Subject: Delivery robots for our wards

Dear design office,

We run a group of hospitals and need a delivery robot: a closed cabinet on wheels that takes medicine, meals and linen to isolation wards by itself, so that staff go in less often. We expect to take 300 a year. We operate and repair them ourselves, so one technician with hand tools must be able to change the battery within 15 minutes and replace a damaged outer panel on site.

It carries 50 kg in two crates of 400 x 300 mm, 170 high, one above the other, with at most 15 kg in the upper one. It drives at 1.2 m/s, climbs 7° ramps loaded, crosses 10 mm lift sills, stops from full speed within 0.5 m and works 8 hours between charges. Our doorways are 800 mm clear. Keep it under 800 mm long, 1,350 mm high and 100 kg empty.

The goods stay locked until someone shows a 13.56 MHz ward card or a printed code, and gloved staff should not have to pull anything open. People will lean on whatever stands open: allow 100 N at its outer edge. Two litres spilled inside must not reach battery or electronics. The inside is disinfected between rounds without staff; the outside is wiped daily with chlorine solution.

It must notice people and stairs ahead, have an emergency stop to ISO 13850, and be movable by hand when it has no power.

Our docks have two sprung contacts, 130 and 160 mm above the floor, and a magnet that signals a docked vehicle. The touch display is our standard 12.1 inch unit with VESA 75 holes.

We can pay about €16,000 each. We understand that you have the usual machine and sheet-metal shops, welding and coating, and suppliers for castings, mouldings, formed plastics, extrusions, rubber, printed parts and electronics.

Kind regards,
Head of ward logistics

The designer's answer:

**What the ramp asks of two wheels**

I size with 140 kg: 81 estimated empty, 50 of payload and 9 in reserve. On 7° that pulls back with 140 × 9.81 × sin 7° = 167 N, and rolling adds about 20 N. On two 165 mm wheels this is 7.7 N m each. Full speed, 1.2 m/s, is 139 rpm.

Geared motors with belts would do it, but they fill the middle of the base, where the battery should lie. I take hub motors of 10 N m rated, 20 peak and 200 rpm. Each has a spring-applied brake of 14 N m, twice the 6.9 N m that holds the robot on the ramp. A pull knob at the back lifts both brakes by cable, so that a dead robot can be pushed.

**Keeping the tyres loaded**

Two drive wheels between four castors on a rigid base would hang clear in a dip. Springs over the drive wheels cure that, but the payload then goes mostly to the castors. I use a rocker on each side instead, with the drive wheel 80 mm ahead of its pivot and a rear castor 158 mm behind it. Driving forward on the level, the wheel gets two thirds of the rocker's load, and nothing needs setting.

The front castors touch the floor 316 mm ahead of the pivots. The payload's middle lies 176 mm behind that contact, so 56% of it reaches the rockers and 37% the tyres. Loaded, each tyre carries about 290 N.

Braking acts at the floor, 101 mm below the pivot, and returns 339 × 101 / 238 = 144 N to the tyres, much of what they lose as the load shifts forward. Climbing takes about 80 N off them. The 500 N left need a friction of 187 / 500 = 0.37, which a dry floor gives; a wet ramp that fails a trial is closed to it. Both rockers turn in plain bushes on the 20 mm ends of one 25 mm stainless axle, and rubber buffers end their swing at 5.5°.

**The lidar slot and the small castors**

A lidar on the roof would look over low obstacles. In a slot between 137 and 195 mm high it sees legs, trolleys and beds. The bridge under it leaves 100 mm for the front castors, so they have 75 mm wheels.

The price is paid at lift sills. The front castors carry about 520 N, and a 10 mm step needs 0.93 of that as push, some 480 N. The tyres give less than 350 N at a friction of 0.6. The robot must therefore take a sill at a run: lifting the front costs 520 N × 10 mm = 5.2 J, and 140 kg at 0.3 m/s brings 6.3 J.

**Doors for a corridor**

One door over the whole front would sweep some 415 mm beyond the nose. Two leaves sweep 187 mm. A roller shutter reaches nothing, but its slats and guides are hard to disinfect.

Each leaf hangs on two bent stainless arms that pass round the jamb, so no hinge shows. A gear motor under the roof turns it through two equal cranks and a link. The current is limited to 2.2 N m, which is under 9 N at the door's edge, and a hand can turn it back.

A 100 N lean that pushes the open edge further open makes 26 N m. A stop arm at the foot of the hinge shaft takes it as about 900 N on a lever of 29 mm, so it stays out of link and gearbox. A lean the other way just shuts the door. Sprung solenoid bolts lock the doors; a key-locked knob lifts them without power.

**Stopping before contact**

The brakes give 2 × 14 / 0.0825 = 339 N, or 2.4 m/s² loaded: 0.30 m from full speed if the tyres grip, before reaction time. A bumper that could absorb this would stick out too far. Mine projects 20 mm and guards creeping forward. At speed the lidar's protective field drops the same safety relay. Neither guards the tail as it backs into the dock: missed. That needs a safety edge too, below the strips, on a rail that unscrews, or it bars the rear skirt. Built like the bumper, it would stand out 18 mm further than the strips, so the buyer must say what room the dock leaves under its contacts. Its rail also needs a rim at the tail that clears the rear castors as they swivel and swing, and both edges must share the safety relay's one input.

Two laser sensors look 35° down from slits over the doors and meet the floor 1,370 mm ahead of the front castors, which leaves 870 mm for reaction before a stop within 0.5 m. The emergency stop is on top, and the relay needs a separate reset.

**A skin for 300 robots a year**

Injection tools for panels of this size do not fit the target price at this volume. Sheet steel will not take the double curves cheaply. The outer shells are 3 mm ABS, formed over one-sided tools and then routed or drilled. This asks for draft, round edges and walls without bosses, so sawn or routed ABS blocks are bonded inside to take screws. One skirt serves front and rear.

**Frame and cargo space**

The base is laser-cut and bent S235, welded and powder-coated, because steel is cheap there and weight low down helps stability. Deck and roof are 4 mm aluminium; in steel the two would add about 14 kg. Four 30 mm slot profiles join them.

The liner is 1 mm stainless steel, 440 mm wide, with one shelf. A moulded silicone tray lies on the floor and lifts out for washing. Two ultraviolet lamps, over and under the shelf, are wired in series with both door switches.

**Energy and leads**

At an estimated average of 95 W, eight hours take 760 Wh. A 25.6 V, 30 Ah lithium iron phosphate pack holds 768 Wh in 8.3 kg; lead-acid would weigh over 20 kg. It lies between the drive wheels. Two nickel-plated copper strips meet the dock's contacts, and a reed switch answers its magnet, so the strips are dead elsewhere.

Most leads pass, with their plugs on, through 44 mm holes behind the liner. Those of the wheels have a free bend for the rocker's swing.

**Building and repairing it**

The welded base gets axle, rockers, castors and wheels, then skirts, bumper and lidar. Deck and uprights follow, then liner, roof with door gear, front shells and doors. The electronics tray goes in from behind, and rear, sides, top and screen close it.

For the battery, a technician lifts out the silicone tray, undoes four floor screws and four strap screws, pulls the plug and lifts the pack out through the doorway. The electronics are behind a hatch with six screws. Side shells come off first and uncover the corner screws of the jambs and the rear shell.

**Check against the brief**

- Size: met, for 800 mm doorways, 800 length and 1,350 height. 595 mm wide over the bumper, 722 long from bumper to charging strips, 740 once the tail has an edge like the bumper, 1,225 high with the screen at its steepest.
- Mass: 81 kg estimated, 84 with the larger pack; to be weighed.
- Crates: to be tested. The tightest passage is 203 mm high, over the shelf's lip and under the door switches' brackets, and 404 mm wide, between the arms of the open doors. That leaves only 2 mm at each side of a crate. Their weight is carried: 15 kg bends the shelf's lips alone to 8,000 / 130 = 62 MPa of 205, and even all 50 kg on the middle rib the floor to 30,700 / 600 = 51 of 160.
- Speed and ramp: met by calculation on dry floors, 7.7 of 10 N m and 139 of 200 rpm.
- Sills: met only at a run, which is to be tested; missed from a standstill. So the controller halts it a run-up short of each sill, or backs it off for one.
- Stopping in 0.5 m: to be tested, above all with the load at the doors and on wet floors, where grip decides. Down a 7° ramp, 339 − 167 = 172 N take 0.59 m from full speed: missed, so the controller holds it to 0.7 m/s there. That takes 0.20 m before reaction time if the tyres grip, and a trial must confirm it or lower the speed. Where wet tyres hold less than those 167 N no speed will do, and such a ramp is closed to it.
- Eight hours: to be tested. A new pack holds only 1% more than the estimate asks, with no reserve for ageing. Aged to the usual 80%, it lasts 6.5 hours: missed. It must become a denser 40 Ah pack, some 3 kg heavier: built alike it would grow 47 mm taller, and only 16 are free between its handles and the cargo floor. A pack maker must say what fits there. The 819 Wh left then are just 8% over the estimate, so the average draw must be measured first.
- Leaning on a door: pushed outward, the arms' arcs hold, as even one alone would see 26,000 / 171 = 152 MPa of 205. A downward lean bends them over their 4 mm and must still be worked out; their feet, the stop screw and the screws in the ABS ribs are to be tested.
- Spill: met by calculation at rest and on ramps, missed in a hard stop. A 12 mm deep tray would keep only about a quarter of a litre on a 7° ramp, and on the level only about 1.2 litres with a flat-bottomed crate standing in it. So the tray is 38 mm deep, with three ribs that carry the crate 34 mm above its floor: at 7° it holds 38 × 309 / 2 × 430 mm = 2.5 litres, less some 0.3 for ribs, crate, leaning walls and curved front. Braking at 2.4 m/s² heaps the liquid up like a 14° slope, where the tray holds only 38 × 155 / 2 × 430 mm = 1.3 litres. At least 0.7 litres then leap the front rim, and the battery's opening in the deck has no kerb. It needs one, and a trial must show that it keeps them out. The walls lean in by 6 mm, so that it still comes out flat between the jambs' low corners and the door arms.
- Disinfection and chlorine: to be tested. Ultraviolet light ages the ABS door linings, and crates cast shadows. So the linings need a face that withstands it, and the dose on the darkest surface must be worked out.
- Card, code, powered doors and VESA 75: met.
- Dock: strips and magnet switch are as asked; the fit stays open until the buyer states the room for the tail's edge.
- People and stairs: to be tested; the lidar's fields are set at commissioning and proved by a braking trial, down the ramp too: a slower descent picks a shorter field, but the slope lengthens the stop.
- Emergency stop: provided; conformity to be assessed.
- Moving by hand: met on the level, at about 20 N with the brake release. On a 7° ramp the freed robot pulls with 167 N, so the knob needs a warning.
- Battery in 15 minutes: eight screws; to be timed. Panels: met for the screwed-on shells, and a damaged door is changed as a whole leaf. The front skirt sits behind the bumper, which is bonded to its rail; a welded rail would bar the skirt, so four screws from below free rail and bumper together.
- Price: not costed; quotes must show whether it keeps to €16,000. Formed shells, laser-cut metal, shared pieces and bought wheel drives serve it.

The model that follows has neither the tail's safety edge nor the 40 Ah pack yet, nor the kerb and the linings' new face. All four hold up its release.

design.py (build123d, millimetres) builds the pieces and their assembly, and ends with product, the parts list, where each made piece names the folder of its shop programs. Its other words: bodies: what moves as one, the first standing still; joins: how the copies of a body hold; joints: a tree, each at 0 in the pose drawn; stops: copies that meet at the end of a range; loops: pins that close a linkage; followers: pushed along until they touch; rolls: how it runs on the floor; cables: drawn only; order: each copy with the way it comes from, and how far; show: about six seconds of the product at work; along: threaded on before the wire is fixed; carries: the load of its use; yearly: how many are made in a year; spec: the ratings, loads, sizes and flows of such a product; drives: what moves each axis; tools: tool points with their payload. Part 1 of 4:

FILE: design.py
"""Hospital delivery robot: a two-door cabinet on a differential drive with two rockers. The nose points to -y."""

import math
from functools import cache

from build123d import *


SIDES = (-1, 1)  # left, right
ENDS = (-1, 1)  # front, rear

# Plan of the body; the rear repeats the front
WIDTH, LENGTH = 560, 700
FRONT_R, CORNER_R = 850, 60
SEAM_Y = 215  # the side shells meet the front and rear shells here
DRAFT = 3
WALL, GAP = 3, 1  # of the formed shells, and between them
GLUE, BOND = 0.1, 0.2  # bond lines of blocks, and between the two shells of a door
FREE_SIDE = 0.15  # room for what seats on the face of a shell that the tool does not shape

# Base
SKIRT_Z, SKIRT_TOP = 45, 110
LIP = 5
SKIRT_ROWS = [(28, 24), (58, LIP), (72, LIP), (79, 11), (107, 0)]  # height, inset
STEP_ROWS = [(65, LIP), (84, LIP), (94, 12)]  # the raised step in the middle of the front skirt
STEP_W, STEP_Z = 240, 80
CORNER_SLIT_X, CORNER_SLIT_Z, CORNER_SLIT_W, CORNER_SLIT_H = 245, 81, 26, 3  # a slit in each corner of the skirt, just over its waist
BASE_TOP, BASE_EDGE_R, BASE_DRAFT = 137, 18, 2
SLOT_Y, SLOT_FOOT_R = -120, 22  # rear wall of the lidar slot
SLOT_END, SLOT_TOP = -100, 189  # the slot's notch in the side shells
LIDAR_Y, LIDAR_CUT = -290, 80
COVER_SCREWS = [(side * 228, y) for side in SIDES for y in (-258, -152)]

# Cabinet
SILL_Z, SILL_R, BROW_Z, BAND_Z = 195, 6, 825, 892
DOOR_W, DOOR_Z, DOOR_TOP, DOOR_GAP = 238, 238, 867, 3
DOOR_TOP_R, DOOR_LOW_R, SMILE_R = 25, 70, 850
BEVEL_W, REBATE, REBATE_W = 11, 7, 10  # the recess round the doors
NOTCH_W, NOTCH_Z, NOTCH_R = 194, 859, 5.5  # the dark slot over the doors; its ends slant like those of the facet
GRIP_W, GRIP_Z, GRIP_DEEP, GRIP_SLANT = 168, 846, 3, 50  # the facet under it
SLIT_X, SLIT_Z, SLIT_W, SLIT_H = 37, 865, 18, 6  # two open slits in that slot
SONAR_X, SONAR_Z, SONAR_D = (188, 211), 218, 18
PANEL_W, PANEL_H, PANEL_Z, PANEL_DEEP = 400, 460, 540, 5.5  # field that stiffens a side shell and sinks its screws
HATCH_W, HATCH_H, HATCH_Z, HATCH_Y = 290, 540, 510, 331
DOCK_EYE_Z, RELEASE_X, RELEASE_Z = 186, 205, 485  # docking camera and hand releases in the rear shell

# Head
SHOULDER_ROWS = [(800, -1, -1, 61), (825, 0, 0, 60), (850, 2, 1, 60), (875, 4, 3, 62), (900, 8, 7, 67), (925, 15, 15, 71), (950, 27, 28, 66), (975, 46, 46, 52)]  # height, side inset, end inset, corner radius
VISOR_Z, VISOR_SIDE, VISOR_END, VISOR_LEAN = 880, 27, 9, 3
VISOR_CORNER_R, VISOR_EDGE_R, HEAD_TOP = 32, 24, 997
LAP = WALL + 0.5  # the head band lies this far inside the brow and the top cover
BAND_FOOT = BAND_Z - 3
WINDOW_W, WINDOW_H, WINDOW_Z, WINDOW_Y = 224, 42, 948, -321
WINDOW_FLARE = (58, 36)  # slope of its recess at the ends, and above and below
LENS_X = 94
READER_X, READER_Z, CARD_PAD, CODE_FACE = 180, 945, (56, 46), (48, 42)
NECK_W, NECK_L, NECK_H, NECK_Y = 392, 190, 64, -43  # neck cover

# Screen
SCREEN_W, SCREEN_H, SCREEN_T, SCREEN_R, SCREEN_DRAFT = 396, 224, 30, 30, 10
SCREEN_Y, SCREEN_Z, SCREEN_LEAN = -130, 1128, 36  # middle of its face
DISPLAY_W, DISPLAY_H = 278, 180  # 12.1 inch
ACRYLIC_T = 3

# Bumper
BUMPER_Z, BUMPER_H, BUMPER_OUT, BUMPER_END = 37, 24, 20, -245
BUMPER_IN, BUMPER_WALL, RAIL_T, RAIL_H = 5, 2, 3, 15  # it is a hollow safety edge on a rail
RAIL_LUG_D, RAIL_LUGS = 21, [(62, -331.5), (250, -289)]  # the rail is screwed on here, clear of the castors

# Chassis
PLATE_Z, PLATE_T = 30, 4  # bottom plate, bridges, deck and roof are all this thick
PLATE_INSET, TONGUE_W, DRIVER_WAY = 13, 100, 8
SWIVEL_R, RIM_END = 71, -218  # the front castors swivel in the bottom plate, whose rim is wider beside them
BAY_X, BAY_Y, KEY_X, KEY_L = 174, -118, 136, 46  # cut-outs for the drive wheels, and for a key to their axle screws
WEB_Y, WEB_W, LEG_Y, LEG_W = 136, 500, 328, 84  # each bridge stands on a web and a leg
ROCKER_WAY_XS, ROCKER_WAY_Y = (134, 218), 286  # the rockers swing through the rear bridge
BRIDGE_WINDOW, BRIDGE_WINDOW_Y, PLATE_WINDOW, PLATE_WINDOW_Y = (170, 90), 202, (150, 150), -225
SPAR_X, SPAR_T, SPAR_LIP, SPAR_STEP, SPAR_TOE = 110, 3, 50, 130, -290  # the side frames; their toes run under the front bridge
SPAR_WINDOW, SPAR_WINDOW_YS, SPAR_SCREW_YS = (70, 112), (-48, 42), (-70, 100)
CROSS_Y, CROSS_W, CROSS_H, CROSS_LIP, CROSS_SCREW = -107, 510, 55, 30, 19  # a beam across each end of them
CROSS_WAY_XS, CROSS_WAY_Z, CROSS_WAY_D, CROSS_BORE = (45, 130, 163, 196), 172, 25, 20  # for the leads of battery, sensors, brakes and wheels
BRIDGE_INSET, DECK_INSET, ROOF_INSETS = 10, 5, (7, 12, 50)
DECK_Z, ROOF_Z = 200, 860
FRONT_CASTOR, REAR_CASTOR, CASTOR_HOLES = (186, -236), (175, 238), (51.5, 61.5)
CASTOR_D, CASTOR_W, CASTOR_H, CASTOR_TRAIL, CASTOR_T = 75, 25, 100, 30, 2.5  # the largest that fits under the lidar slot
RISER_X, RISER_Y, RISER_D, RISER_BORE = 165, 275, 44, 36  # the harness rises here, with its plugs on
BATTERY_WAY, TRAY_WINDOW = (218, 200), (140, 110)  # openings over and under the battery

# The body stands on its front castors and on the rockers' axle, with its own weight and the middle of the cargo floor between them.
# Rockers: each shares its load 2 to 1 between a drive wheel and a rear castor
WHEEL_D, WHEEL_W, WHEEL_Y, TRACK, BRAKE_D, BRAKE_L, LEAD_D = 165, 55, 30, 460, 110, 26, 8
AXLE_D, AXLE_FLATS = 16, 14
CARRIER_X, CARRIER_W, CARRIER_H, CARRIER_YS, TAIL_Y = 158, 35, 50, (-20, 188), 140
CAP_L, CAP_T, CAP_GAP, CAP_HOLES = 46, 12, 0.5, (18, 28)
TAIL_SCREW_Y, TAIL_HOLES, CASTOR_ARM, CASTOR_ARM_T = 166, (18, 22), (72, 82), 8
ROCKER_Y, ROCKER_SWING, ROCKER_BAR_D, ROCKER_PIN_D, END_PLAY = 110, 5.5, 25, 20, 0.3
ROCKER_BUSH_D, ROCKER_BUSH_L, ROCKER_FLANGE, ROCKER_FLANGE_D = 23, 15, 1.5, 30
SUPPORT_D, SUPPORT_L, SUPPORT_T, SUPPORT_PITCH, SUPPORT_CLAMP = 40, 25, 10, 56, (16, 17.5, 17.5)  # SHF25
PLAY, BUSH_FLANGE = 0.05, 1  # shafts in plain bushes
BUFFER_D, BUFFER_H, BUFFER_STUD, BUFFER_YS = 20, 30, 10, (-4, 152)

# Battery, charging contacts and sensors of the base
BATTERY_W, BATTERY_L, BATTERY_H, BATTERY_Y, BATTERY_PLUG = 210, 190, 140, -3, (45, 65)
TRAY_T, TRAY_H, STRAP_T, STRAP_W, STRAP_FOOT = 2, 30, 1.5, 50, 30
PAD_T, PAD_FITTED = 5, 3.5
CHARGE_W, CHARGE_T, CHARGE_H, CHARGE_Y, CHARGE_PITCH = 134, 20, 66, 327, 118
CONTACT_L, CONTACT_H, CONTACT_T, CONTACT_ZS, CONTACT_PITCH, CONTACT_THREAD_L = 90, 12, 15, (130, 160), 60, 11
STUD_L, STUD_WAY, REED_X = 25, 11, 44
LUG_HOLE, LUG_B, LUG_T, LUG_F, LUG_H, LUG_BARREL, LUG_BARRELL, LUG_SLEEVE = 5.3, 9.5, 0.8, 7.3, 10.5, 4.0, 4.8, 4.9  # ring terminal M5
MAIN_SWITCH_X, MAIN_SWITCH_Z, MAIN_SWITCH_BLOCK = 125, 152, (15, 15, 36)
LIDAR_D, LIDAR_H, LIDAR_HOLES = 62, 80, (62, 36)
CLIFF_X, CLIFF_Y, CLIFF_D = 95, -315, 12

# Cabinet frame and liner
PROFILE, PROFILE_SLOT, PROFILE_LIP, PROFILE_CORE = 30, 8.2, 2.1, 12
CARGO_W, FRAME_Y = 440, 200
LINER_T, LINER_Z, LINER_H, LINER_PITCH = 1, 535, 646, 310
LINER_FRONT, LINER_FLARE, LINER_SLOT = -307.5, 4, 8  # the sides run on to the jambs, slotted for the door arms
SPILL_T, SPILL_H, SPILL_LEAN, SPILL_LAP = 2, 40, 6, 0.3  # leaning so far, it comes out flat between the jambs' low corners and the door arms
SPILL_RIB, SPILL_RIB_XS, SPILL_RIB_Y = (12, 400, 34), (-150, 0, 150), -50  # they carry the lower crate
BEAM_X, BEAM_YS, FLOOR_T, FLOOR_SCREW_Y, FLOOR_INSET = 125, (-310, 195), 3, 175, 13
SHELF_Z, SHELF_T, SHELF_YS, SHELF_LIP, LEDGE_YS, LEDGE_W = 560, 1.2, (-190, 195), 18, (-186, 190), 20
CORNER_ZS, CORNER_T, SIDE_SCREW_ZS = (295, 775), 20, (335, 735)
BLOCK_W, BLOCK_H, BLOCK_BACK, BLOCK_INSET = 20, 16, 14, 22  # bonded fixing blocks
SKIRT_BLOCK_X, SKIRT_BLOCK_Y, SIDE_BLOCK_Y, SILL_BLOCK_X, BROW_BLOCK_X = 135, 235, 180, 60, 130
LAMP_Y, LOW_LAMP_Z, LAMP_L, LAMP_PITCH = 90, 505, 330, 350  # a lamp over the shelf, and one under it, both screwed on from the cargo space
LAMP_W, LAMP_H, LAMP_END, LAMP_EAR, LAMP_TUBE_Z, LAMP_WAY = 40, 46, 20, 2, -30, (155, -52)

# Electronics tray and hatch, as seen from behind
RACK_Y, RACK_W, RACK_FOOT, RACK_PITCH, RACK_LIP = 222, 260, 28, 200, 18
COMPUTER_Z, COMPUTER_SIZE, COMPUTER_HOLES = 660, (180, 130, 50), (196, 80)
USB, USB_C, RJ45, SMA, TWO_WAY, THREE_WAY, SOCKET_DEEP = (13, 6), (12, 7), (16, 13), (6.5, 6.5), (9, 8), (12.5, 8), 6
COMPUTER_SOCKETS = {  # a socket for each lead: x, lower or upper end, height, size
    **{name: (x, 1, 11, USB) for name, x in (("right reader", -66), ("right camera", -44), ("depth camera", 22), ("left camera", 44), ("left reader", 66))},
    **{name: (x, 1, 28, TWO_WAY) for name, x in (("right speaker", -33), ("power button", 11), ("left speaker", 33))},
    **{"display": (0, 1, 11, USB_C), "right aerial": (-77, 1, 28, SMA), "left aerial": (77, 1, 28, SMA)},
    **{"dock camera": (-66, -1, 18, USB), "lidar": (-42, -1, 18, RJ45), "supply": (-18, -1, 18, THREE_WAY), "fan": (4, -1, 18, TWO_WAY)},
    **{"door board": (26, -1, 18, THREE_WAY), "driver": (48, -1, 18, THREE_WAY)},
}
BOARD_SIZE, BOARD_HOLES, BOARD_T, BOARD_RISE = (140, 80), (130, 70), 1.6, 8
CONTROL_AT, POWER_AT = (0, 520), (45, 415)
BUS_PLUGS = {  # a socket for each RS485 lead
    **{name: (x, -32) for name, x in (("right sonars", -33), ("right rear sonar", -20), ("right cliff sensor", 19), ("right floor sensor", 33))},
    **{name: (62, y) for name, y in (("left sonars", -18), ("left rear sonar", -5), ("left cliff sensor", 8), ("left floor sensor", 21))},
}
CONTROL_PLUGS = {
    **{name: (x, 33) for name, x in (("right motor", -53), ("left motor", -40), ("right latch", -28), ("left latch", -18))},
    **{name: (-7, y) for name, y in (("upper lamp", 35), ("lower lamp", 28))},
    **{name: (x, 33) for name, x in (("right switch", 7), ("left switch", 23), ("right sensor", 38), ("left sensor", 51))},
    **{name: (x, -32) for name, x in (("supply", -50), ("control", 2), ("CAN", 48))},
    **BUS_PLUGS,
}
POWER_PLUGS = {
    **{"control": (-50, 33), "dock switch": (-30, 33), "main switch": (-20, 33), "dock": (-7, 29), "battery": (21, 19), "safety relay": (48, 32)},
    **{name: (x, -32) for name, x in (("computer", -52), ("lidar", -39), ("driver", -5), ("door board", 21), ("right brake", 33.5), ("left brake", 42.5), ("contactor", 53))},
}
DRIVER_AT, DRIVER_SIZE, DRIVER_HOLES = (43, 312), (150, 97, 31), (140, 60)
DRIVER_PLUGS = {
    **{name: (x, 36) for name, x in (("supply", -48), ("right motor", -24), ("control", 0), ("CAN", 24), ("left motor", 48))},
    "encoders": (48, 18),
}
CONTACTOR_AT, FUSE_AT, FOOT_PITCH = (-80, 335), (-80, 285), 56
RELAY_AT, RELAY_SIZE, RELAY_PITCH, RELAY_PLUG = (-80, 415), (45, 76, 64), 92, (9, 12, 6)
RELAY_PLUGS = {
    **{name: (x, 28) for name, x in (("stop", -16), ("reset", -5), ("release", 5), ("supply", 16))},
    **{name: (x, -28) for name, x in (("edge", -16), ("field", -5), ("feedback", 16))},
}
HATCH_T, HATCH_RIM, HATCH_HOLES = 2, 24, (268, 518)
FAN_RISE, FAN_SIZE, FAN_T, FAN_PITCH, INLET_DROP = 150, 60, 15, 50, 190

# Doors
HINGE_X, HINGE_Y, HINGE_D, JOURNAL_D, JOURNAL_FLAT, DOOR_SWING = 256, -270, 14, 8, 7, 105
FIELD_X, FIELD_Y, FIELD_TURN = 116, -315.5, 7.5  # flat field of the door's inner panel
FIELD_W, FIELD_ZS, LINING_T, LINING_TOP = 184, (285, 808), 2, 824
SEAL_IN, SEAL_W, SEAL_T, SEAL_TOP, SEAL_LAP = 3, 6, 5, 836, 0.7
ARM_ZS, ARM_T, ARM_R, ARM_W, ARM_HUB, ARM_START, ARM_RISE = (365, 705), 4, 62, 16, 12, 110, 22
STOP_ARM_W, STOP_ARM_Z, DOOR_STOP_R, DOOR_STOP_D = 18, 206, 32, 8.5  # the open door stops at the head of an M5 screw
ARM_U, STRIKE_U, STRIKE_Z, DOOR_SCREW_PITCH = 61, -62, 780, 22  # u: along the field, toward the hinge
DOOR_FOOT_W, RIB_L, RIB_T, RIB_SCREW_DEEP = 44, 162, 20, 15  # three ribs lie between skin and lining, behind the feet of the arms and of the strike
CRANK_R, CRANK_T, CRANK_Z, CRANK_SHUT = 30, 8, 867, 130
LINK_L, LINK_T, LINK_WAY = 270, 4, 91.7
MOTOR_D, MOTOR_L, GEARBOX_L, MOTOR_BOSS, MOTOR_PCD, MOTOR_SHAFT_L = 42, 117, 50, 25, 32, 22
LIMIT_PAST, LIMIT_GAP = 10, 1  # the crank's edge reaches the sensor 3 degrees before the door is fully open
SHUT_U, SHUT_Z, SHUT_OUT, SHUT_D, SHUT_STROKE = -6, 795, 22, 12, 3  # the door switch closes in the last 1 mm of its stroke
SHUT_BRACKET_W, SHUT_FOOT, SHUT_L, SHUT_NUT = 28, 30, 60, (17, 4)
LATCH_OUT, LATCH_H, LATCH_PITCH, BOLT_D, BOLT_OUT, BOLT_STROKE = 24, 40, 56, 8, 14, 10
LATCH_FLANGE, LATCH_SPOUT, RAMP_L, RAMP_ANGLE = 2, 10, 20, 25
STRIKE_T, STRIKE_TOP, BOLT_PLAY, LATCH_SET = 3, 812, 0.3, 2  # the latch is set along the robot by so much either way

# Inside the head
POST_ROD_D, BAND_POST_X, BAND_POST_Y = 16, 120, -250
TOP_POST_X, TOP_POST_YS, NECK_POST_PITCH = 170, (-150, 170), 120
CAMERA_SIZE, CAMERA_Y, CAMERA_PITCH, CAMERA_FOOT = (124, 29, 26), -315, 95, 30
READER_BODY, READER_WAY, CLAMP_T, CLAMP_DRAW = (38, 32, 26), (38.5, 32.6), 1.5, 1.5  # the clamp's web stands off the reader by the draw
# Two sensors look out of the slits, and meet the floor 1370 ahead of the front castors, in the track of the wheels
LOOK_DOWN, LOOK_OUT, LOOK_BACK, LOOK_SIZE, LOOK_PITCH = 35, 7, 20, (26, 16, 20), 18
LOOK_WINGS, LOOK_FOOT, LOOK_SCREW_PITCH = 92, (44, 15), 24  # their bracket
BUTTON_X, RESET_X, AERIAL_AT = 136, -100, (190, 80)
SPEAKER_X, SPEAKER_SIZE, SPEAKER_PITCH, RING_T = 128, 78, 63, 10
NECK_T, CHEEK_X, NECK_WEB_Y, NECK_WEB_H, NECK_FOOT = 3, 72, -52, 110, 40
NECK_TAB_W, NECK_TAB_L = 28, 36
PIVOT_DOWN, PIVOT_BACK, TILT = 25, 52, 15  # from the middle of the screen's face
TILT_STOP_R, TILT_STOP_WAY, FRICTION_T = 28, 20, 1.6
VESA, VESA_PLATE = 75, 92  # VESA 75
CABLE_HOLE, USB_HOLE, HEAD_HOLE, DISPLAY_LEAD = 12, 18, 25, 7  # the larger holes pass a USB and an HDMI plug

TAP_DRILL = {2: 1.6, 3: 2.5, 4: 3.3, 5: 4.2, 6: 5.0, 8: 6.8}
PITCH = {2: 0.4, 3: 0.5, 4: 0.7, 5: 0.8, 6: 1.0, 8: 1.25}
NUTS = {4: (7, 3.2), 5: (8, 4.7), 6: (10, 5.2), 8: (13, 6.8)}  # across flats, height
LOCK_NUTS = {4: 5, 6: 7, 8: 9.2}
PIN_D = 5  # shoulder screws
PILOT = 3.7  # for tapping screws 4.8
EDGE_BREAK, EDGE_R = 0.3, 2  # chamfer on the cut edges of bottom plate and hatch, and radius of the plate's small corners
UP, DOWN = (Align.CENTER, Align.CENTER, Align.MIN), (Align.CENTER, Align.CENTER, Align.MAX)


# ---------------------------------------------------------------- small tools


def tan(degrees):
    return math.tan(math.radians(degrees))


def cos(degrees):
    return math.cos(math.radians(degrees))


def sin(degrees):
    return math.sin(math.radians(degrees))


def polar(radius, degrees, about=(0, 0)):
    return (about[0] + radius * cos(degrees), about[1] + radius * sin(degrees))


def grid(dx, dy, about=(0, 0)):
    return [(about[0] + i * dx / 2, about[1] + j * dy / 2) for i in (-1, 1) for j in (-1, 1)]


def pair(dx, about=(0, 0)):
    return [(about[0] + side * dx / 2, about[1]) for side in SIDES]


def both_sides(points):
    return [(side * x, y) for side in SIDES for x, y in points]


def at(x, y, z, axis=(0, 0, 1), across=None):
    """A place whose z points along axis, and whose x along across."""
    return Plane(origin=(x, y, z), x_dir=across, z_dir=axis).location


def over(points, z):
    return [Pos(x, y, z) for x, y in points]


def under(points, z):
    return [Pos(x, y, z) * Rot(180, 0, 0) for x, y in points]


def plan_points(places):
    return [(place.position.X, place.position.Y) for place in places]


def room(x=(-400, 400), y=(-500, 500), z=(0, 1300)):
    """A box between limits, to cut a piece from the skin."""
    return Solid.make_box(x[1] - x[0], y[1] - y[0], z[1] - z[0], Plane((x[0], y[0], z[0])))


def patch(x, y):
    """A rectangle between limits."""
    return Pos(sum(x) / 2, sum(y) / 2) * Face.make_rect(x[1] - x[0], y[1] - y[0])


def facing(y):
    """The upright plane at y, drawn in x and z; it extrudes toward the nose."""
    return Plane.XZ.offset(-y)


def front_y(x, inset=0):
    return FRONT_R - LENGTH / 2 - math.sqrt((FRONT_R - inset) ** 2 - x * x)


def on_front(x, z, inset=0, lean=0):
    """A place on the front arc, its z pointing out of the skin and its y up."""
    turn = math.degrees(math.asin(x / (FRONT_R - inset)))
    return Pos(x, front_y(x, inset), z) * Rot(0, 0, turn) * Rot(90 - lean, 0, 0)


def on_side(side, y, z, inset=0):
    """A place on a side, its z pointing out of the skin and its y up."""
    draft = math.copysign(DRAFT, y) if abs(y) > SEAM_Y else 0
    return Pos(side * (WIDTH / 2 - inset - (abs(y) - SEAM_Y) * abs(tan(draft))), y, z) * Rot(0, 0, side * (90 + draft)) * Rot(90, 0, 0)


def on_door(side, u, z, out=0):
    """A place on a door's flat field, its z pointing into the cabinet and its y up."""
    return Pos(side * FIELD_X, FIELD_Y, z) * Rot(0, 0, 180 + side * FIELD_TURN) * Rot(90, 0, 0) * Pos(-side * u, 0, out)


def holes(places, d, depth=None):
    with Locations(*places):
        Hole(d / 2, depth)


def tapped_holes(places, thread, depth):
    holes(places, thread, depth)
    holes(places, TAP_DRILL[thread], depth + 2 * PITCH[thread])


def bent(points, t):
    """The section of a strip bent to an inside radius of t; points run on the outside of its first bend."""
    path = [Vector(p) for p in points]
    ways = [(b - a).normalized() for a, b in zip(path, path[1:])]
    turns = [math.copysign(1, a.cross(b).Z) for a, b in zip(ways, ways[1:])]
    normals = [way.rotate(Axis.Z, 90 * turns[0]) for way in ways]
    other = [p + (m + n) * t / (1 + m.dot(n)) for p, m, n in zip(path, normals[:1] + normals, normals + normals[-1:])]
    with BuildSketch() as section:
        Polygon(*(path + other[::-1])[:: int(turns[0])], align=None)
        for p, q, turn in zip(path[1:], other[1:], turns):
            for corner, radius in zip((p, q) if turn == turns[0] else (q, p), (2 * t, t)):
                fillet(section.vertices().sort_by_distance(corner)[0], radius)
    return section.face()


# ---------------------------------------------------------------- heights and places that follow from the sizes

REAR, FLIP, RIGHT_TO_LEFT = Rot(0, 0, 180), Rot(180, 0, 0), Rot(0, 180, 0)
PLATE_TOP, BRIDGE_TOP, DECK_TOP, ROOF_TOP = (z + PLATE_T for z in (PLATE_Z, CASTOR_H, DECK_Z, ROOF_Z))
RISERS, CLIFFS = pair(2 * RISER_X, (0, RISER_Y)), pair(2 * CLIFF_X, (0, CLIFF_Y))
CASTORS = both_sides([FRONT_CASTOR, REAR_CASTOR])
RAIL_SCREWS = both_sides(RAIL_LUGS)
FRONT_BOLTS, REAR_BOLTS = ([p for castor in CASTORS[k::2] for p in grid(*CASTOR_HOLES, castor)] for k in (0, 1))

AXLE_Z = WHEEL_D / 2
CAP_TOP = AXLE_Z - AXLE_FLATS / 2
CARRIER_Z = CAP_TOP + CAP_GAP
ROCKER_Z = CARRIER_Z + CARRIER_H / 2
ROCKER_PIN_L = CARRIER_W + 2 * ROCKER_FLANGE + END_PLAY
ROCKER_END = CARRIER_X + ROCKER_PIN_L / 2
SUPPORTS = [at(side * (SPAR_X + SPAR_T), ROCKER_Y, ROCKER_Z, (side, 0, 0), (0, 0, -1)) for side in SIDES]
SUPPORT_CLAMPS = [place * at(*SUPPORT_CLAMP, (1, 0, 0)) for place in SUPPORTS]
BUFFERS = [Pos(side * CARRIER_X, y, PLATE_TOP + rise) for side in SIDES for y, rise in zip(BUFFER_YS, (0, LOCK_NUTS[6]))]  # the rear ones stand on a nut
CROSS_BEAMS = [Pos(0, CROSS_Y), Pos(0, WEB_Y) * REAR]
CROSS_WAYS = [at(side * x, WEB_Y + SPAR_T, CROSS_WAY_Z, (0, 1, 0)) for x in CROSS_WAY_XS for side in SIDES]  # in the rear beam

STRAP_Z = PLATE_TOP + TRAY_T + BATTERY_H + PAD_FITTED
STRAP_HOLES = (STRAP_W - 20, BATTERY_WAY[1] + 2 * STRAP_FOOT - 14)
STRAP_SCREWS = grid(*STRAP_HOLES, (0, BATTERY_Y))
LIDAR_SCREWS, CHARGE_SCREWS = grid(*LIDAR_HOLES, (0, LIDAR_Y)), pair(CHARGE_PITCH, (0, CHARGE_Y))
REED = at(REED_X, CHARGE_Y - CHARGE_T / 2, sum(CONTACT_ZS) / 2, (0, 1, 0))
MAIN_SWITCH = at(MAIN_SWITCH_X, HATCH_Y, MAIN_SWITCH_Z, (0, 1, 0), (-1, 0, 0))

FRONT_BLOCKS = [place for side in SIDES for place in (on_front(side * SKIRT_BLOCK_X, CASTOR_H, BLOCK_INSET), on_side(side, -SKIRT_BLOCK_Y, CASTOR_H, BLOCK_INSET))]
SKIRT_BLOCKS = FRONT_BLOCKS + [REAR * place for place in FRONT_BLOCKS]
SIDE_BLOCKS = [on_side(side, end * SIDE_BLOCK_Y, CASTOR_H, BLOCK_INSET) for side in SIDES for end in ENDS]
SILL_BLOCKS = [on_front(side * SILL_BLOCK_X, DECK_TOP, WALL + GLUE + BLOCK_BACK) * FLIP for side in SIDES]
BROW_BLOCKS = [on_front(side * BROW_BLOCK_X, ROOF_Z, REBATE + WALL + GLUE + BLOCK_BACK) * RIGHT_TO_LEFT for side in SIDES]
SONARS = [on_front(side * x, SONAR_Z) for side in SIDES for x in SONAR_X]
REAR_SONARS, RELEASES = ([REAR * on_front(-side * x, z) for side in SIDES] for x, z in ((SONAR_X[0], SONAR_Z), (RELEASE_X, RELEASE_Z)))
DOCK_EYE = REAR * on_front(0, DOCK_EYE_Z)
REAR_HOLES = (([MAIN_SWITCH], 22.5), (REAR_SONARS, SONAR_D), ([DOCK_EYE], 16.5), (RELEASES, 19.5))
BRAKE_WAY, LATCH_WAY = plan_points([place * Pos(0, 0, -96) for place in RELEASES])  # the release cables pass deck and roof here

FRAME_X = CARGO_W / 2 + LINER_T  # inner faces of the uprights
CARGO_BACK = FRAME_Y - LINER_T
UPRIGHT_X, UPRIGHT_YS = FRAME_X + PROFILE / 2, [PROFILE / 2 - FRAME_Y, CARGO_BACK - PROFILE / 2]
UPRIGHTS = both_sides([(UPRIGHT_X, y) for y in UPRIGHT_YS])
SPAR_SCREWS = [(SPAR_X + SPAR_LIP - 11, y) for y in SPAR_SCREW_YS]
DECK_SCREWS = both_sides([(UPRIGHT_X, CROSS_Y - CROSS_SCREW), *SPAR_SCREWS, (UPRIGHT_X, WEB_Y + CROSS_SCREW)])
LINER_ZS = [LINER_Z + k * LINER_PITCH for k in (-1, 0, 1)]
FLOOR_Z, FLOOR_SCREWS = DECK_TOP + PROFILE, grid(2 * BEAM_X, 2 * FLOOR_SCREW_Y)
BOSS_L = WIDTH / 2 - PANEL_DEEP - WALL - GLUE - FRAME_X - PROFILE
RACK_SCREWS, LAMP_SCREWS = pair(RACK_PITCH, (0, RACK_Y + RACK_FOOT - 9)), pair(LAMP_PITCH, (0, LAMP_Y))
BACK, RACK, HATCH = (at(0, y, 0, (0, 1, 0), (-1, 0, 0)) for y in (CARGO_BACK, RACK_Y + TRAY_T, HATCH_Y))  # drawn as seen from behind
COMPUTER_SCREWS, DRIVER_SCREWS = grid(*COMPUTER_HOLES, (0, COMPUTER_Z)), grid(*DRIVER_HOLES, DRIVER_AT)
BOARD_SCREWS = grid(*BOARD_HOLES, POWER_AT) + grid(*BOARD_HOLES, CONTROL_AT)
GEAR_SCREWS = pair(FOOT_PITCH, CONTACTOR_AT) + pair(FOOT_PITCH, FUSE_AT) + [(RELAY_AT[0], RELAY_AT[1] + end * RELAY_PITCH / 2) for end in ENDS]
HATCH_SCREWS = grid(*HATCH_HOLES, (0, HATCH_Z)) + pair(HATCH_HOLES[0], (0, HATCH_Z))
FAN_SCREWS = grid(FAN_PITCH, FAN_PITCH, (0, HATCH_Z + FAN_RISE))
LOW_LAMP = BACK * Pos(0, LOW_LAMP_Z)
LAMPS, GUARD_SCREWS = [Pos(0, LAMP_Y, ROOF_Z), LOW_LAMP * Pos(0, 0, -1)], pair(LAMP_L - LAMP_END)  # the lower one stands on two rivet nuts

HINGE = (HINGE_X, HINGE_Y)
MOTOR = polar(LINK_L, LINK_WAY, HINGE)
HINGES, MOTORS = both_sides([HINGE]), both_sides([MOTOR])
CRANK_PINS = both_sides([polar(CRANK_R, CRANK_SHUT, axis) for axis in (HINGE, MOTOR)])
MOTOR_HOLES = [polar(MOTOR_PCD / 2, 45 + 90 * k) for k in range(4)]
MOTOR_SCREWS = both_sides([(MOTOR[0] + x, MOTOR[1] + y) for x, y in MOTOR_HOLES])
DOOR_STOPS = both_sides([polar(DOOR_STOP_R, 90 + DOOR_SWING + math.degrees(math.asin((STOP_ARM_W + DOOR_STOP_D) / 2 / DOOR_STOP_R)), HINGE)])
LIMITS = both_sides([polar(CRANK_R, CRANK_SHUT + DOOR_SWING + LIMIT_PAST, MOTOR)])
SHUTS = [on_door(side, SHUT_U, SHUT_Z) for side in SIDES]
SHUT_SCREWS = plan_points([place * Pos(x, 0, SHUT_OUT + SHUT_FOOT - 9) for place in SHUTS for x, _ in pair(SHUT_BRACKET_W - 14)])
HINGE_Z, LINK_Z = DECK_TOP + BUSH_FLANGE, CRANK_Z + CRANK_T + BUSH_FLANGE
HINGE_L, JOURNAL_L = ROOF_Z - BUSH_FLANGE - 0.5 - HINGE_Z, (PLATE_T + BUSH_FLANGE, CRANK_Z + CRANK_T - ROOF_Z + BUSH_FLANGE + 0.5)
LATCHES = [Pos(*plan_points([on_door(side, STRIKE_U, 0, FREE_SIDE + LATCH_OUT)])[0], ROOF_Z) for side in SIDES]
LATCH_SCREWS = [p for latch in plan_points(LATCHES) for p in pair(LATCH_PITCH, latch)]
CRANKS = [Pos(x, y, CRANK_Z) * Rot(0, 0, 90 + math.copysign(CRANK_SHUT - 90, x)) for x, y in HINGES + MOTORS]
DOOR_MOUNTS = [*[(ARM_U, z) for z in ARM_ZS], (STRIKE_U, STRIKE_Z)]
RIB_SCREWS = [at(x, 0, 0, (0, 1, 0)) for u in (ARM_U, STRIKE_U) for x, _ in pair(DOOR_SCREW_PITCH, (u, 0))]

START_AT, STOP_AT = pair(2 * BUTTON_X, (0, TOP_POST_YS[1]))
RESET_AT = (RESET_X, TOP_POST_YS[1])
BAND_POSTS = pair(2 * BAND_POST_X, (0, BAND_POST_Y))
TOP_POSTS = [*both_sides([(TOP_POST_X, y) for y in TOP_POST_YS]), (2 * BUTTON_X - TOP_POST_X, STOP_AT[1])]  # the stop button is struck between two
NECK_POSTS = [(0, NECK_Y + end * NECK_POST_PITCH / 2) for end in ENDS]
BAND_POST_L = HEAD_TOP - (-SEAM_Y - BAND_POST_Y) * tan(DRAFT) - LAP - WALL - GLUE - ROOF_TOP
TOP_POST_L, NECK_POST_L = HEAD_TOP - WALL - ROOF_TOP, NECK_H - WALL - GLUE
CAMERA_BACK = CAMERA_Y + CAMERA_SIZE[2]
CAMERA_SCREWS = pair(CAMERA_PITCH, (0, CAMERA_BACK + CAMERA_FOOT - 9))
LENSES = [at(side * LENS_X, WINDOW_Y - GLUE - ACRYLIC_T, WINDOW_Z, (0, -1, 0), (1, 0, 0)) for side in SIDES]
READERS = [on_front(side * READER_X, READER_Z, VISOR_END + LAP + (READER_Z - VISOR_Z) * tan(VISOR_LEAN), VISOR_LEAN) for side in SIDES]
SLIT_Y = front_y(SLIT_X, REBATE + WALL / 2)
LOOK_RAMP = Pos(0, SLIT_Y, SLIT_Z) * Rot(LOOK_DOWN, 0, 0) * Pos(0, 0, -LOOK_SIZE[2] / 2)  # the face of their bracket, under the slits
LOOK_KNEE = SLIT_Y + (ROOF_TOP - SLIT_Z + (LOOK_SIZE[2] / 2 + TRAY_T) / cos(LOOK_DOWN)) / tan(LOOK_DOWN)  # where it rises from the roof
LOOKS = [LOOK_RAMP * Pos(side * SLIT_X, 0) * Rot(0, 0, side * LOOK_OUT) * Pos(0, LOOK_BACK + LOOK_SIZE[1] / 2) for side in SIDES]
LOOK_SCREWS = [place * Pos(*p) for place in LOOKS for p in pair(LOOK_PITCH)]
LOOK_FOOT_SCREWS = pair(LOOK_SCREW_PITCH, (0, LOOK_KNEE - LOOK_FOOT[1] + 5.5))
SPEAKERS, RING_Z = pair(2 * SPEAKER_X, (0, NECK_Y)), HEAD_TOP + NECK_POST_L - RING_T
HEAD_CABLE, LAMP_CABLE = (0, NECK_WEB_Y + 30), (LAMP_WAY[0], LAMP_Y + LAMP_WAY[1])
SHUT_CABLES = plan_points([place * Pos(0, 0, SHUT_L + 18) for place in SHUTS])

SCREEN = Pos(0, SCREEN_Y, SCREEN_Z) * Rot(-90 - SCREEN_LEAN, 0, 0)  # its z runs from the face to the back, its y down the face
PIVOT = tuple((SCREEN * Pos(0, PIVOT_DOWN, PIVOT_BACK)).position)[1:]
TILT_STOP = polar(TILT_STOP_R, TILT_STOP_WAY, PIVOT)
EAR_X = CHEEK_X - NECK_T - FRICTION_T  # outer faces of the screen bracket
CHEEK_YS = (PIVOT[0] - 14, NECK_WEB_Y - 3 * NECK_T)
NECK_SCREWS = pair(2 * (CHEEK_X - 24), (0, NECK_WEB_Y + NECK_FOOT - 12)) + pair(2 * (CHEEK_X + NECK_TAB_W - 12), (0, PIVOT[0]))


# ---------------------------------------------------------------- the skin: each body takes the depth under it


@cache
def plan(side=0, end=None, corner=None):
    """The outline from above, drawn in at the sides and ends."""
    half, run = WIDTH / 2 - side, LENGTH / 2
    right = [(half - run * tan(DRAFT), -SEAM_Y - run), (half, -SEAM_Y), (half, SEAM_Y), (half - run * tan(DRAFT), SEAM_Y + run)]
    with BuildSketch() as outline:
        Polygon(*right, *[(-x, -y) for x, y in right], align=None)
        for way in ENDS:
            with Locations((0, way * (FRONT_R - LENGTH / 2))):
                Circle(FRONT_R - (side if end is None else end), mode=Mode.INTERSECT)
        fillet([v for v in outline.vertices() if abs(v.Y) > SEAM_Y + 1], corner or CORNER_R - side)
    return outline.face()


def stack(rows, ruled=True):
    """A solid through plans: rows of height and insets."""
    return Solid.make_loft([plan(*insets).outer_wire().moved(Pos(0, 0, z)) for z, *insets in rows], ruled)


def prism(inset):
    return Solid.extrude(plan(inset), (0, 0, HEAD_TOP))


def sunk(rows, depth):
    """A profile of heights and insets, moved inward square to itself."""
    slopes = [math.atan2(b[1] - a[1], b[0] - a[0]) for a, b in zip(rows, rows[1:])]
    moved = []
    for (z, inset), below, above in zip(rows, slopes[:1] + slopes, slopes + slopes[-1:]):
        mean, reach = (below + above) / 2, depth / math.cos((above - below) / 2)
        moved.append((z - reach * math.sin(mean), inset + reach * math.cos(mean)))
    return moved


@cache
def trunk(depth):
    """Skirt and cabinet, up to the brow."""
    return stack(sunk([*SKIRT_ROWS, (BROW_Z + 20, 0)], depth))


@cache
def nose(depth):
    """The trunk with the raised step of the front skirt."""
    with BuildPart() as body:
        add(stack(sunk(STEP_ROWS, depth)))
        for side in SIDES:
            slope = Plane((side * STEP_W / 2, front_y(STEP_W / 2, LIP), STEP_Z), z_dir=(side * 0.4, -0.7, 0.6))
            split(bisect_by=slope.offset(-depth), keep=Keep.BOTTOM)
        add(room(y=(-LENGTH, -SEAM_Y - CORNER_R)), mode=Mode.INTERSECT)
        add(trunk(depth))
    return body.part


@cache
def base_top(depth):
    """Floor and rear wall of the lidar slot."""
    low, high = SKIRT_TOP - 20, SILL_Z + 40
    foot = (SLOT_Y + depth, BASE_TOP - depth)
    with BuildPart() as body:
        with BuildSketch(Plane.YZ) as side_view:
            Polygon((-LENGTH, low), (0, low), (0, high), (foot[0] + (high - foot[1]) * tan(DRAFT), high), foot, (-LENGTH, foot[1]), align=None)
            fillet(side_view.vertices().sort_by_distance((*foot, 0))[0], SLOT_FOOT_R + depth)
        extrude(amount=WIDTH, both=True)
        add(stack([(z, depth + (z - SKIRT_TOP) * tan(BASE_DRAFT)) for z in (low, high)]), mode=Mode.INTERSECT)
        rim = [e for e in body.edges() if foot[1] - 0.01 < e.bounding_box().min.Z < high - 1 and e.center().Y < SLOT_END and (abs(e.center().X) > 1 or e.center().Y < -SEAM_Y)]
        fillet(rim, BASE_EDGE_R - depth)
    return body.part


@cache
def head(depth):
    """Rounded shoulders, and the visor that stands on them."""
    rows = []
    for k, (z, side, end, corner) in enumerate(SHOULDER_ROWS):
        a, b = SHOULDER_ROWS[max(k - 1, 0)], SHOULDER_ROWS[min(k + 1, len(SHOULDER_ROWS) - 1)]
        in_side, in_end = (depth * math.hypot(1, (b[i] - a[i]) / (b[0] - a[0])) for i in (1, 2))
        rows.append((z, side + in_side, end + in_end, corner - depth))
    top = HEAD_TOP - depth
    lean = (HEAD_TOP - VISOR_Z) * tan(VISOR_LEAN)
    with BuildPart() as body:
        add(stack([(z, VISOR_SIDE + depth + i, VISOR_END + depth + i, VISOR_CORNER_R - depth - i) for z, i in ((VISOR_Z, 0), (HEAD_TOP, lean))]))
        with BuildSketch(Plane.YZ):  # the front of the top falls toward the nose
            Polygon((-LENGTH, 0), (LENGTH, 0), (LENGTH, top), (-SEAM_Y, top), (-LENGTH, top - (LENGTH - SEAM_Y) * tan(DRAFT)), align=None)
        extrude(amount=WIDTH, both=True, mode=Mode.INTERSECT)
        fillet([e for e in body.edges() if e.bounding_box().min.Z > top - 15 and (abs(e.center().X) > 1 or abs(e.center().Y) > SEAM_Y + 1)], VISOR_EDGE_R - depth)
        add(stack(rows, ruled=False))
    return body.part


@cache
def door_outline(grow=0):
    """Both doors from the front, in x and z."""
    with BuildSketch() as outline:
        with Locations((0, DOOR_Z + SMILE_R)):
            Circle(SMILE_R + grow)
        Rectangle(2 * (DOOR_W + grow), DOOR_TOP + grow, align=(Align.CENTER, Align.MIN), mode=Mode.INTERSECT)
        fillet(outline.vertices().group_by(Axis.Y)[-1], max(DOOR_TOP_R + grow, 3))
        fillet(outline.vertices().group_by(Axis.Y)[0], DOOR_LOW_R + grow)
    return outline.face()


def dent(rim, floor, deep, depth):
    """A bevelled hollow in the front arc, from the outline rim(grow) down to a floor, as it lies depth under the skin."""
    sink = depth * math.hypot(1, deep / floor)

    def draped(grow, inset, y=None):
        shrink = 1 - inset / FRONT_R
        edges = [[e @ (k / 8) for k in range(9)] for e in rim(grow).outer_wire().order_edges()]
        return Wire([Edge.make_spline([Vector(p.X * shrink, y or front_y(p.X * shrink, inset), p.Y) for p in points], parameters=list(range(9))) for points in edges])

    wide, narrow = (floor / 2, sink - deep / 2), (-1.2 * floor, sink + 1.2 * deep)
    wires = [draped(*wide, -LENGTH), draped(*wide), draped(*narrow), draped(*narrow, -SEAM_Y)]
    return Solid.make_loft(wires, True).cut(prism(deep + depth))


@cache
def doorway(depth):
    return dent(lambda grow: door_outline(grow + BEVEL_W + 2), BEVEL_W, REBATE, depth)


def grip_outline(grow):
    rise = DOOR_TOP + 30 - GRIP_Z
    with BuildSketch() as outline:
        with Locations((0, GRIP_Z - grow)):
            Trapezoid(GRIP_W + 2 * grow * tan(GRIP_SLANT / 2) + 2 * rise / tan(GRIP_SLANT), rise, GRIP_SLANT, rotation=180, align=(Align.CENTER, Align.MAX))
    return outline.face()


@cache
def door_face(depth):
    return prism(depth).cut(dent(grip_outline, 2 * GRIP_DEEP, GRIP_DEEP, depth))


@cache
def surround(depth):
    """The cabinet's front, with the sill turned under as the roof of the lidar slot."""
    under = Plane((0, -LENGTH / 2, SILL_Z + 1), z_dir=(0, tan(DRAFT), 1)).offset(depth)
    with BuildPart() as body:
        add(prism(depth))
        split(bisect_by=under)
        fillet([e for e in body.faces().sort_by(Axis.Z)[0].edges() if e.center().Y < -SEAM_Y], SILL_R - depth)
        add(doorway(depth), mode=Mode.SUBTRACT)
    return body.part


@cache
def forehead(depth):
    return head(depth).cut(doorway(depth))


def rim_of(body, floor):
    """The edges where the walls round a floor meet the skin."""
    walls = [f for f in body.faces() if f != floor and any(e in floor.edges() for e in f.edges())]
    return [e for e in body.edges() if sum(e in f.edges() for f in walls) == 1 and e not in floor.edges()]


@cache
def visor(depth):
    """The head band's body, with the recess for the camera window."""
    with BuildPart() as recess:
        for out in (0, 20 + depth):
            grow = [(out - depth) * tan(flare) + depth / cos(flare) + 1 for flare in WINDOW_FLARE]
            with BuildSketch(facing(WINDOW_Y + depth - out)):
                with Locations((0, WINDOW_Z)):
                    SlotOverall(WINDOW_W + 2 * grow[0], WINDOW_H + 2 * grow[1])
        loft(ruled=True)
    with BuildPart() as body:
        add(head(LAP + depth))
        add(recess.part, mode=Mode.SUBTRACT)
        floor = body.faces().filter_by(Plane.XZ).sort_by(Axis.Y)[0]
        fillet(rim_of(body, floor), WALL + 2 - depth)
    return body.part


def pocket(plane, width, height, corner, flare, depth):
    """A flat-floored hollow over plane whose walls lean out by flare, as it lies depth under the skin."""
    grow = depth * tan(45 - flare / 2)
    with BuildPart() as hollow:
        for out in (0, 30):
            with BuildSketch(plane.offset(out - depth)):
                RectangleRounded(*(size + 2 * (grow + out * tan(flare)) for size in (width, height)), corner + grow + out * tan(flare))
        loft(ruled=True)
    return hollow.part


@cache
def flank(depth):
    return trunk(depth).cut(pocket(Plane((WIDTH / 2 - PANEL_DEEP, 0, PANEL_Z), (0, 1, 0), (1, 0, 0)), PANEL_W, PANEL_H, 30, 60, depth))


@cache
def tail(depth):
    """With a flat seat for the hatch, and one for the main switch."""
    with BuildPart() as body:
        add(trunk(depth))
        for seat, size in ((HATCH * Pos(0, HATCH_Z), (HATCH_W + 6, HATCH_H + 6, 23)), (MAIN_SWITCH, (40, 40, 14))):
            add(pocket(Plane(seat), *size, 45, depth), mode=Mode.SUBTRACT)
            floor = body.faces().filter_by(Plane.XZ).sort_by_distance(seat.position)[0]
            fillet(rim_of(body, floor), 2 * WALL - depth)
            fillet(body.faces().filter_by(Plane.XZ).sort_by_distance(seat.position)[0].edges(), WALL + depth)
    return body.part


def cup(width, length, height, corner, edge, draft, depth):
    """A drafted block on z = 0 with rounded top edges, as it lies depth under the skin."""
    with BuildPart() as block:
        for z in (-20, height - depth):
            inset = depth / cos(draft) + z * tan(draft)
            with BuildSketch(Plane.XY.offset(z)):
                RectangleRounded(width - 2 * inset, length - 2 * inset, corner - inset)
        loft(ruled=True)
        fillet(block.edges().group_by(Axis.Z)[-1], edge - depth)
    return block.part


@cache
def pedestal(depth):
    return cup(NECK_W, NECK_L, NECK_H, 30, 12, 5, depth)


@cache
def screen_back(depth):
    """The screen's housing, face down on z = 0."""
    return cup(SCREEN_W, SCREEN_H, SCREEN_T, SCREEN_R, 12, SCREEN_DRAFT, depth)


@cache
def lining(depth):
    """The right door's inner panel: a flange on the skin, and a raised flat field."""
    low, high = FIELD_ZS
    field = cup(FIELD_W + 20 * tan(15) * 2, high - low + 20 * tan(15) * 2, 20, 36, 6, 15, depth)
    with BuildPart() as body:
        add(room((-WIDTH / 4, DOOR_W), (-LENGTH, -SEAM_Y), (DOOR_Z - 20, DOOR_TOP + 20)))
        add(prism(WALL + BOND + LINING_T - depth), mode=Mode.SUBTRACT)
        add(on_door(1, 0, (low + high) / 2, -20) * field)
    return body.part


def shell(body, limits, wall=WALL):
    """The wall of a body, within limits."""
    return (body(0) & limits).cut(body(wall))


def mirrored(part):
    with BuildPart() as other:
        add(part)
        mirror(about=Plane.YZ, mode=Mode.REPLACE)
    return other.part


# ---------------------------------------------------------------- shells, formed from ABS sheet

FRONT_END = (-LENGTH, -SEAM_Y)


def make_skirt():
    with BuildPart() as skirt:
        add(shell(nose, room(y=FRONT_END, z=(SKIRT_Z, SKIRT_TOP))))
        with BuildSketch(facing(0)):
            with Locations(*pair(2 * CORNER_SLIT_X, (0, CORNER_SLIT_Z))):
                SlotOverall(CORNER_SLIT_W, CORNER_SLIT_H)
        extrude(amount=LENGTH, mode=Mode.SUBTRACT)
    return skirt.part


def lidar_opening():
    with BuildSketch() as opening:
        with Locations((0, LIDAR_Y)):
            RectangleRounded(LIDAR_CUT, LIDAR_CUT, 6)
    return opening.face()

def make_base_cover():
    """In service it slides out forward, together with the lidar."""
    with BuildPart() as cover:
        add(shell(base_top, room(y=(-LENGTH, SLOT_END - GAP), z=(SKIRT_TOP + GAP, SLOT_TOP - GAP))))
        extrude(lidar_opening(), SILL_Z, (0, 0, 1), mode=Mode.SUBTRACT)
        holes(over(COVER_SCREWS, BASE_TOP), 5, 2 * WALL)
    return cover.part


def make_right_jamb():
    with BuildPart() as jamb:
        add(shell(surround, room((GAP / 2, WIDTH), FRONT_END, (0, BROW_Z - GAP / 2))))
        extrude(facing(0) * door_outline(-REBATE_W), LENGTH, (0, -1, 0), mode=Mode.SUBTRACT)
        holes(SONARS[2:], SONAR_D, 2 * WALL)
    return jamb.part


def make_left_jamb():
    return mirrored(make_right_jamb())


def brow_slits():
    with BuildSketch(facing(0)) as slots:
        with Locations(*pair(2 * SLIT_X, (0, SLIT_Z))):
            SlotOverall(SLIT_W, SLIT_H)
    return slots.sketch


def make_brow():
    with BuildPart() as brow:
        add(shell(forehead, room(y=FRONT_END, z=(BROW_Z + GAP / 2, BAND_Z))))
        extrude(brow_slits(), LENGTH, (0, -1, 0), mode=Mode.SUBTRACT)
    return brow.part


def slot_notch():
    with BuildSketch(Plane.YZ) as notch:
        with Locations((SLOT_END, SKIRT_TOP)):
            RectangleRounded(SEAM_Y, SLOT_TOP - SKIRT_TOP, 3, align=(Align.MAX, Align.MIN))
    return notch.sketch


def make_right_side_shell():
    with BuildPart() as side:
        add(shell(flank, room((WIDTH / 4, WIDTH), (GAP - SEAM_Y, SEAM_Y - GAP), (SKIRT_Z, BROW_Z - GAP / 2))))
        extrude(slot_notch(), WIDTH, (1, 0, 0), mode=Mode.SUBTRACT)
        holes([on_side(1, y, z, PANEL_DEEP) for y in UPRIGHT_YS for z in SIDE_SCREW_ZS], 6.5, 2 * WALL)
    return side.part


def make_left_side_shell():
    return mirrored(make_right_side_shell())


def rear_openings():
    with BuildSketch(facing(0)) as openings:
        with Locations((0, HATCH_Z)):
            RectangleRounded(HATCH_W - 2 * HATCH_RIM, HATCH_H - 2 * HATCH_RIM, 16)
        with Locations(*[(0, z) for z in CONTACT_ZS]):
            SlotOverall(CONTACT_L + 14, CONTACT_H + 4)
    return openings.sketch


def make_rear_shell():
    with BuildPart() as rear:
        add(shell(tail, room(y=(SEAM_Y, LENGTH), z=(SKIRT_TOP + GAP, BROW_Z - GAP / 2))))
        extrude(rear_openings(), LENGTH, (0, 1, 0), mode=Mode.SUBTRACT)
        holes([HATCH * Pos(*p) for p in HATCH_SCREWS], 6, 2 * WALL)
        for places, d in REAR_HOLES:
            holes(places, d, 2 * WALL)
    return rear.part


def band_openings():
    """For the depth camera and the two readers."""
    with BuildSketch(facing(0)) as openings:
        with Locations((0, WINDOW_Z)):
            RectangleRounded(CAMERA_SIZE[0] + 6, CAMERA_SIZE[1], 6)
        with Locations(*[(p.position.X, p.position.Z) for p in (reader * Pos(0, 0, -WALL / 2) for reader in READERS)]):
            RectangleRounded(*READER_WAY, 4)
    return openings.sketch


def make_head_band():
    with BuildPart() as band:
        add(shell(visor, room(y=FRONT_END, z=(BAND_FOOT, HEAD_TOP))))
        extrude(band_openings(), LENGTH, (0, -1, 0), mode=Mode.SUBTRACT)
        holes(LENSES, 17, 3 * WALL)
    return band.part


def cheek_slots():
    with BuildSketch() as slots:
        with Locations(*pair(2 * CHEEK_X - NECK_T, (0, sum(CHEEK_YS) / 2))):
            SlotOverall(CHEEK_YS[1] - CHEEK_YS[0] + 8, NECK_T + 3, rotation=90)
    return slots.sketch


def top_openings():
    with BuildSketch() as openings:
        for centre, d in ((STOP_AT, 22.3), (START_AT, 19.2), (RESET_AT, 19.2), (HEAD_CABLE, HEAD_HOLE)):
            with Locations(centre):
                Circle(d / 2)
        with Locations(*NECK_POSTS, *TOP_POSTS):
            Circle(6 / 2)
        add(cheek_slots())
    return openings.sketch


def make_top_cover():
    with BuildPart() as cover:
        add(shell(head, room(y=(GAP - SEAM_Y, LENGTH), z=(BROW_Z + GAP / 2, HEAD_TOP + 1))))
        extrude(top_openings(), HEAD_TOP + 1, (0, 0, 1), mode=Mode.SUBTRACT)
    return cover.part


def neck_openings():
    """Grilles over the speakers, and the ways for the cheeks and the screen's cable."""
    with BuildSketch() as openings:
        for row in range(-3, 4):
            with Locations(*pair(2 * SPEAKER_X, (0, 9 * row))):
                SlotOverall(2 * math.sqrt(33**2 - (9 * row) ** 2), 5)
        with Locations((0, -NECK_Y)):
            add(cheek_slots())
        with Locations((0, HEAD_CABLE[1] - NECK_Y)):
            Circle(HEAD_HOLE / 2)
    return openings.sketch


def make_neck_cover():
    with BuildPart() as cover:
        add(shell(pedestal, room()))
        extrude(neck_openings(), NECK_H + 1, (0, 0, 1), mode=Mode.SUBTRACT)
    return cover.part


def make_screen_housing():
    with BuildPart() as housing:
        add(shell(screen_back, room()))
        holes(over(grid(VESA, VESA), SCREEN_T), 5, 2 * WALL)
        holes([Pos(0, 0, SCREEN_T)], HEAD_HOLE, 2 * WALL)
    return housing.part


def door_notch():
    rise = 2 * (DOOR_TOP - NOTCH_Z)
    with BuildSketch() as notch:
        with Locations((0, NOTCH_Z)):
            Trapezoid(NOTCH_W + 2 * rise / tan(GRIP_SLANT), rise, GRIP_SLANT, rotation=180, align=(Align.CENTER, Align.MAX))
        fillet(notch.vertices().group_by(Axis.Y)[0], NOTCH_R)
    return notch.face()


def leaf_outline(grow=0, top=DOOR_TOP):
    """The right door from the front, in x and z."""
    with BuildSketch() as leaf:
        add(door_outline(grow))
        with Locations((DOOR_GAP / 2 - grow / 3, 0)):
            Rectangle(WIDTH, top, align=(Align.MIN, Align.MIN), mode=Mode.INTERSECT)
        add(door_notch(), mode=Mode.SUBTRACT)
    return facing(0) * leaf.face()


def make_right_door_skin():
    with BuildPart() as skin:
        add(shell(door_face, room((0, WIDTH), FRONT_END)))
        extrude(leaf_outline(), LENGTH, (0, -1, 0), mode=Mode.INTERSECT)
    return skin.part


def make_left_door_skin():
    return mirrored(make_right_door_skin())


def make_right_door_lining():
    with BuildPart() as panel:
        add(shell(lining, room((0, WIDTH), FRONT_END, (DOOR_Z, DOOR_TOP)), LINING_T))
        extrude(leaf_outline(-REBATE_W - 2, LINING_TOP), LENGTH, (0, -1, 0), mode=Mode.INTERSECT)
        holes([on_door(1, u, z) for mount in DOOR_MOUNTS for u, z in pair(DOOR_SCREW_PITCH, mount)], 5.5, 2 * LINING_T)
    return panel.part


def make_left_door_lining():
    return mirrored(make_right_door_lining())


# ---------------------------------------------------------------- blocks and posts that hold the shells
# They are bonded in a jig that nests the shell and holds each block by its screw hole.


def block_slope():
    """How far the skirt's waist leans, and where a fixing block's mitre begins."""
    (low, deep), (high, flush) = SKIRT_ROWS[-2:]
    lean = math.degrees(math.atan2(deep - flush, high - low))
    return lean, BLOCK_INSET - (high - CASTOR_H) * tan(lean) - (WALL + GLUE) / cos(lean)


def make_fixing_block():
    """Its mitred end is bonded into a skirt, or its square end to an upright wall."""
    lean, reach = block_slope()
    with BuildPart() as block:
        with BuildSketch(Plane.ZY):
            Polygon((-BLOCK_BACK, 0), (-BLOCK_BACK, -BLOCK_H), (reach - BLOCK_H * tan(lean), -BLOCK_H), (reach, 0), align=None)
        extrude(amount=BLOCK_W / 2, both=True)
        holes([at(0, 0, 0, (0, 1, 0))], 5)
    return block.part


def make_corner_block():
    """About the axis of its screw; it reaches from an upright to the side of a jamb or of the rear shell."""
    near, far = FRAME_Y - SEAM_Y - 2, FRAME_Y - SEAM_Y - 28
    wall = [(WIDTH / 2 - WALL - GLUE - UPRIGHT_X - (FRAME_Y - SEAM_Y - y) * tan(DRAFT), y) for y in (far, near)]
    with BuildPart() as block:
        with BuildSketch():
            Polygon((-10, 0), (-10, -26), (14, far), *wall, (30, 0), align=None)
        extrude(amount=CORNER_T / 2, both=True)
        holes([at(0, 0, 0, (0, 1, 0))], PILOT, 20)
    return block.part


def make_side_boss():
    with BuildPart() as boss:
        Cylinder(POST_ROD_D / 2, BOSS_L, align=UP)
        Hole(6.5 / 2)
    return boss.part


def cover_post(length, mitre=0):
    with BuildPart() as post:
        Cylinder(POST_ROD_D / 2, length + 2, align=UP)
        split(bisect_by=Plane((0, 0, length), z_dir=(0, -tan(mitre), 1)), keep=Keep.BOTTOM)
        Hole(PILOT / 2, 20)
    return post.part


def make_band_post():
    return cover_post(BAND_POST_L, DRAFT)


def make_top_post():
    """It is screwed to the roof, and the top cover to it."""
    with BuildPart() as post:
        add(cover_post(TOP_POST_L))
        holes([Pos(0, 0, TOP_POST_L)], PILOT, 20)
    return post.part


def make_neck_post():
    return cover_post(NECK_POST_L)


def make_door_rib():
    """The right door's, with its flat face on y = 0; it is bonded to lining and skin, and takes the screws of an arm or of the strike."""
    centre = (on_door(1, 0, 0, -LINING_T).inverse() * Pos(0, FRONT_R - LENGTH / 2)).position
    with BuildPart() as rib:
        with BuildSketch():
            Rectangle(RIB_L, 2 * RIB_T, align=(Align.CENTER, Align.MAX))
            with Locations((-centre.X, centre.Z)):
                Circle(FRONT_R - WALL - BOND, mode=Mode.INTERSECT)
        extrude(amount=RIB_T / 2, both=True)
        holes(RIB_SCREWS, PILOT, RIB_SCREW_DEEP)
    return rib.part
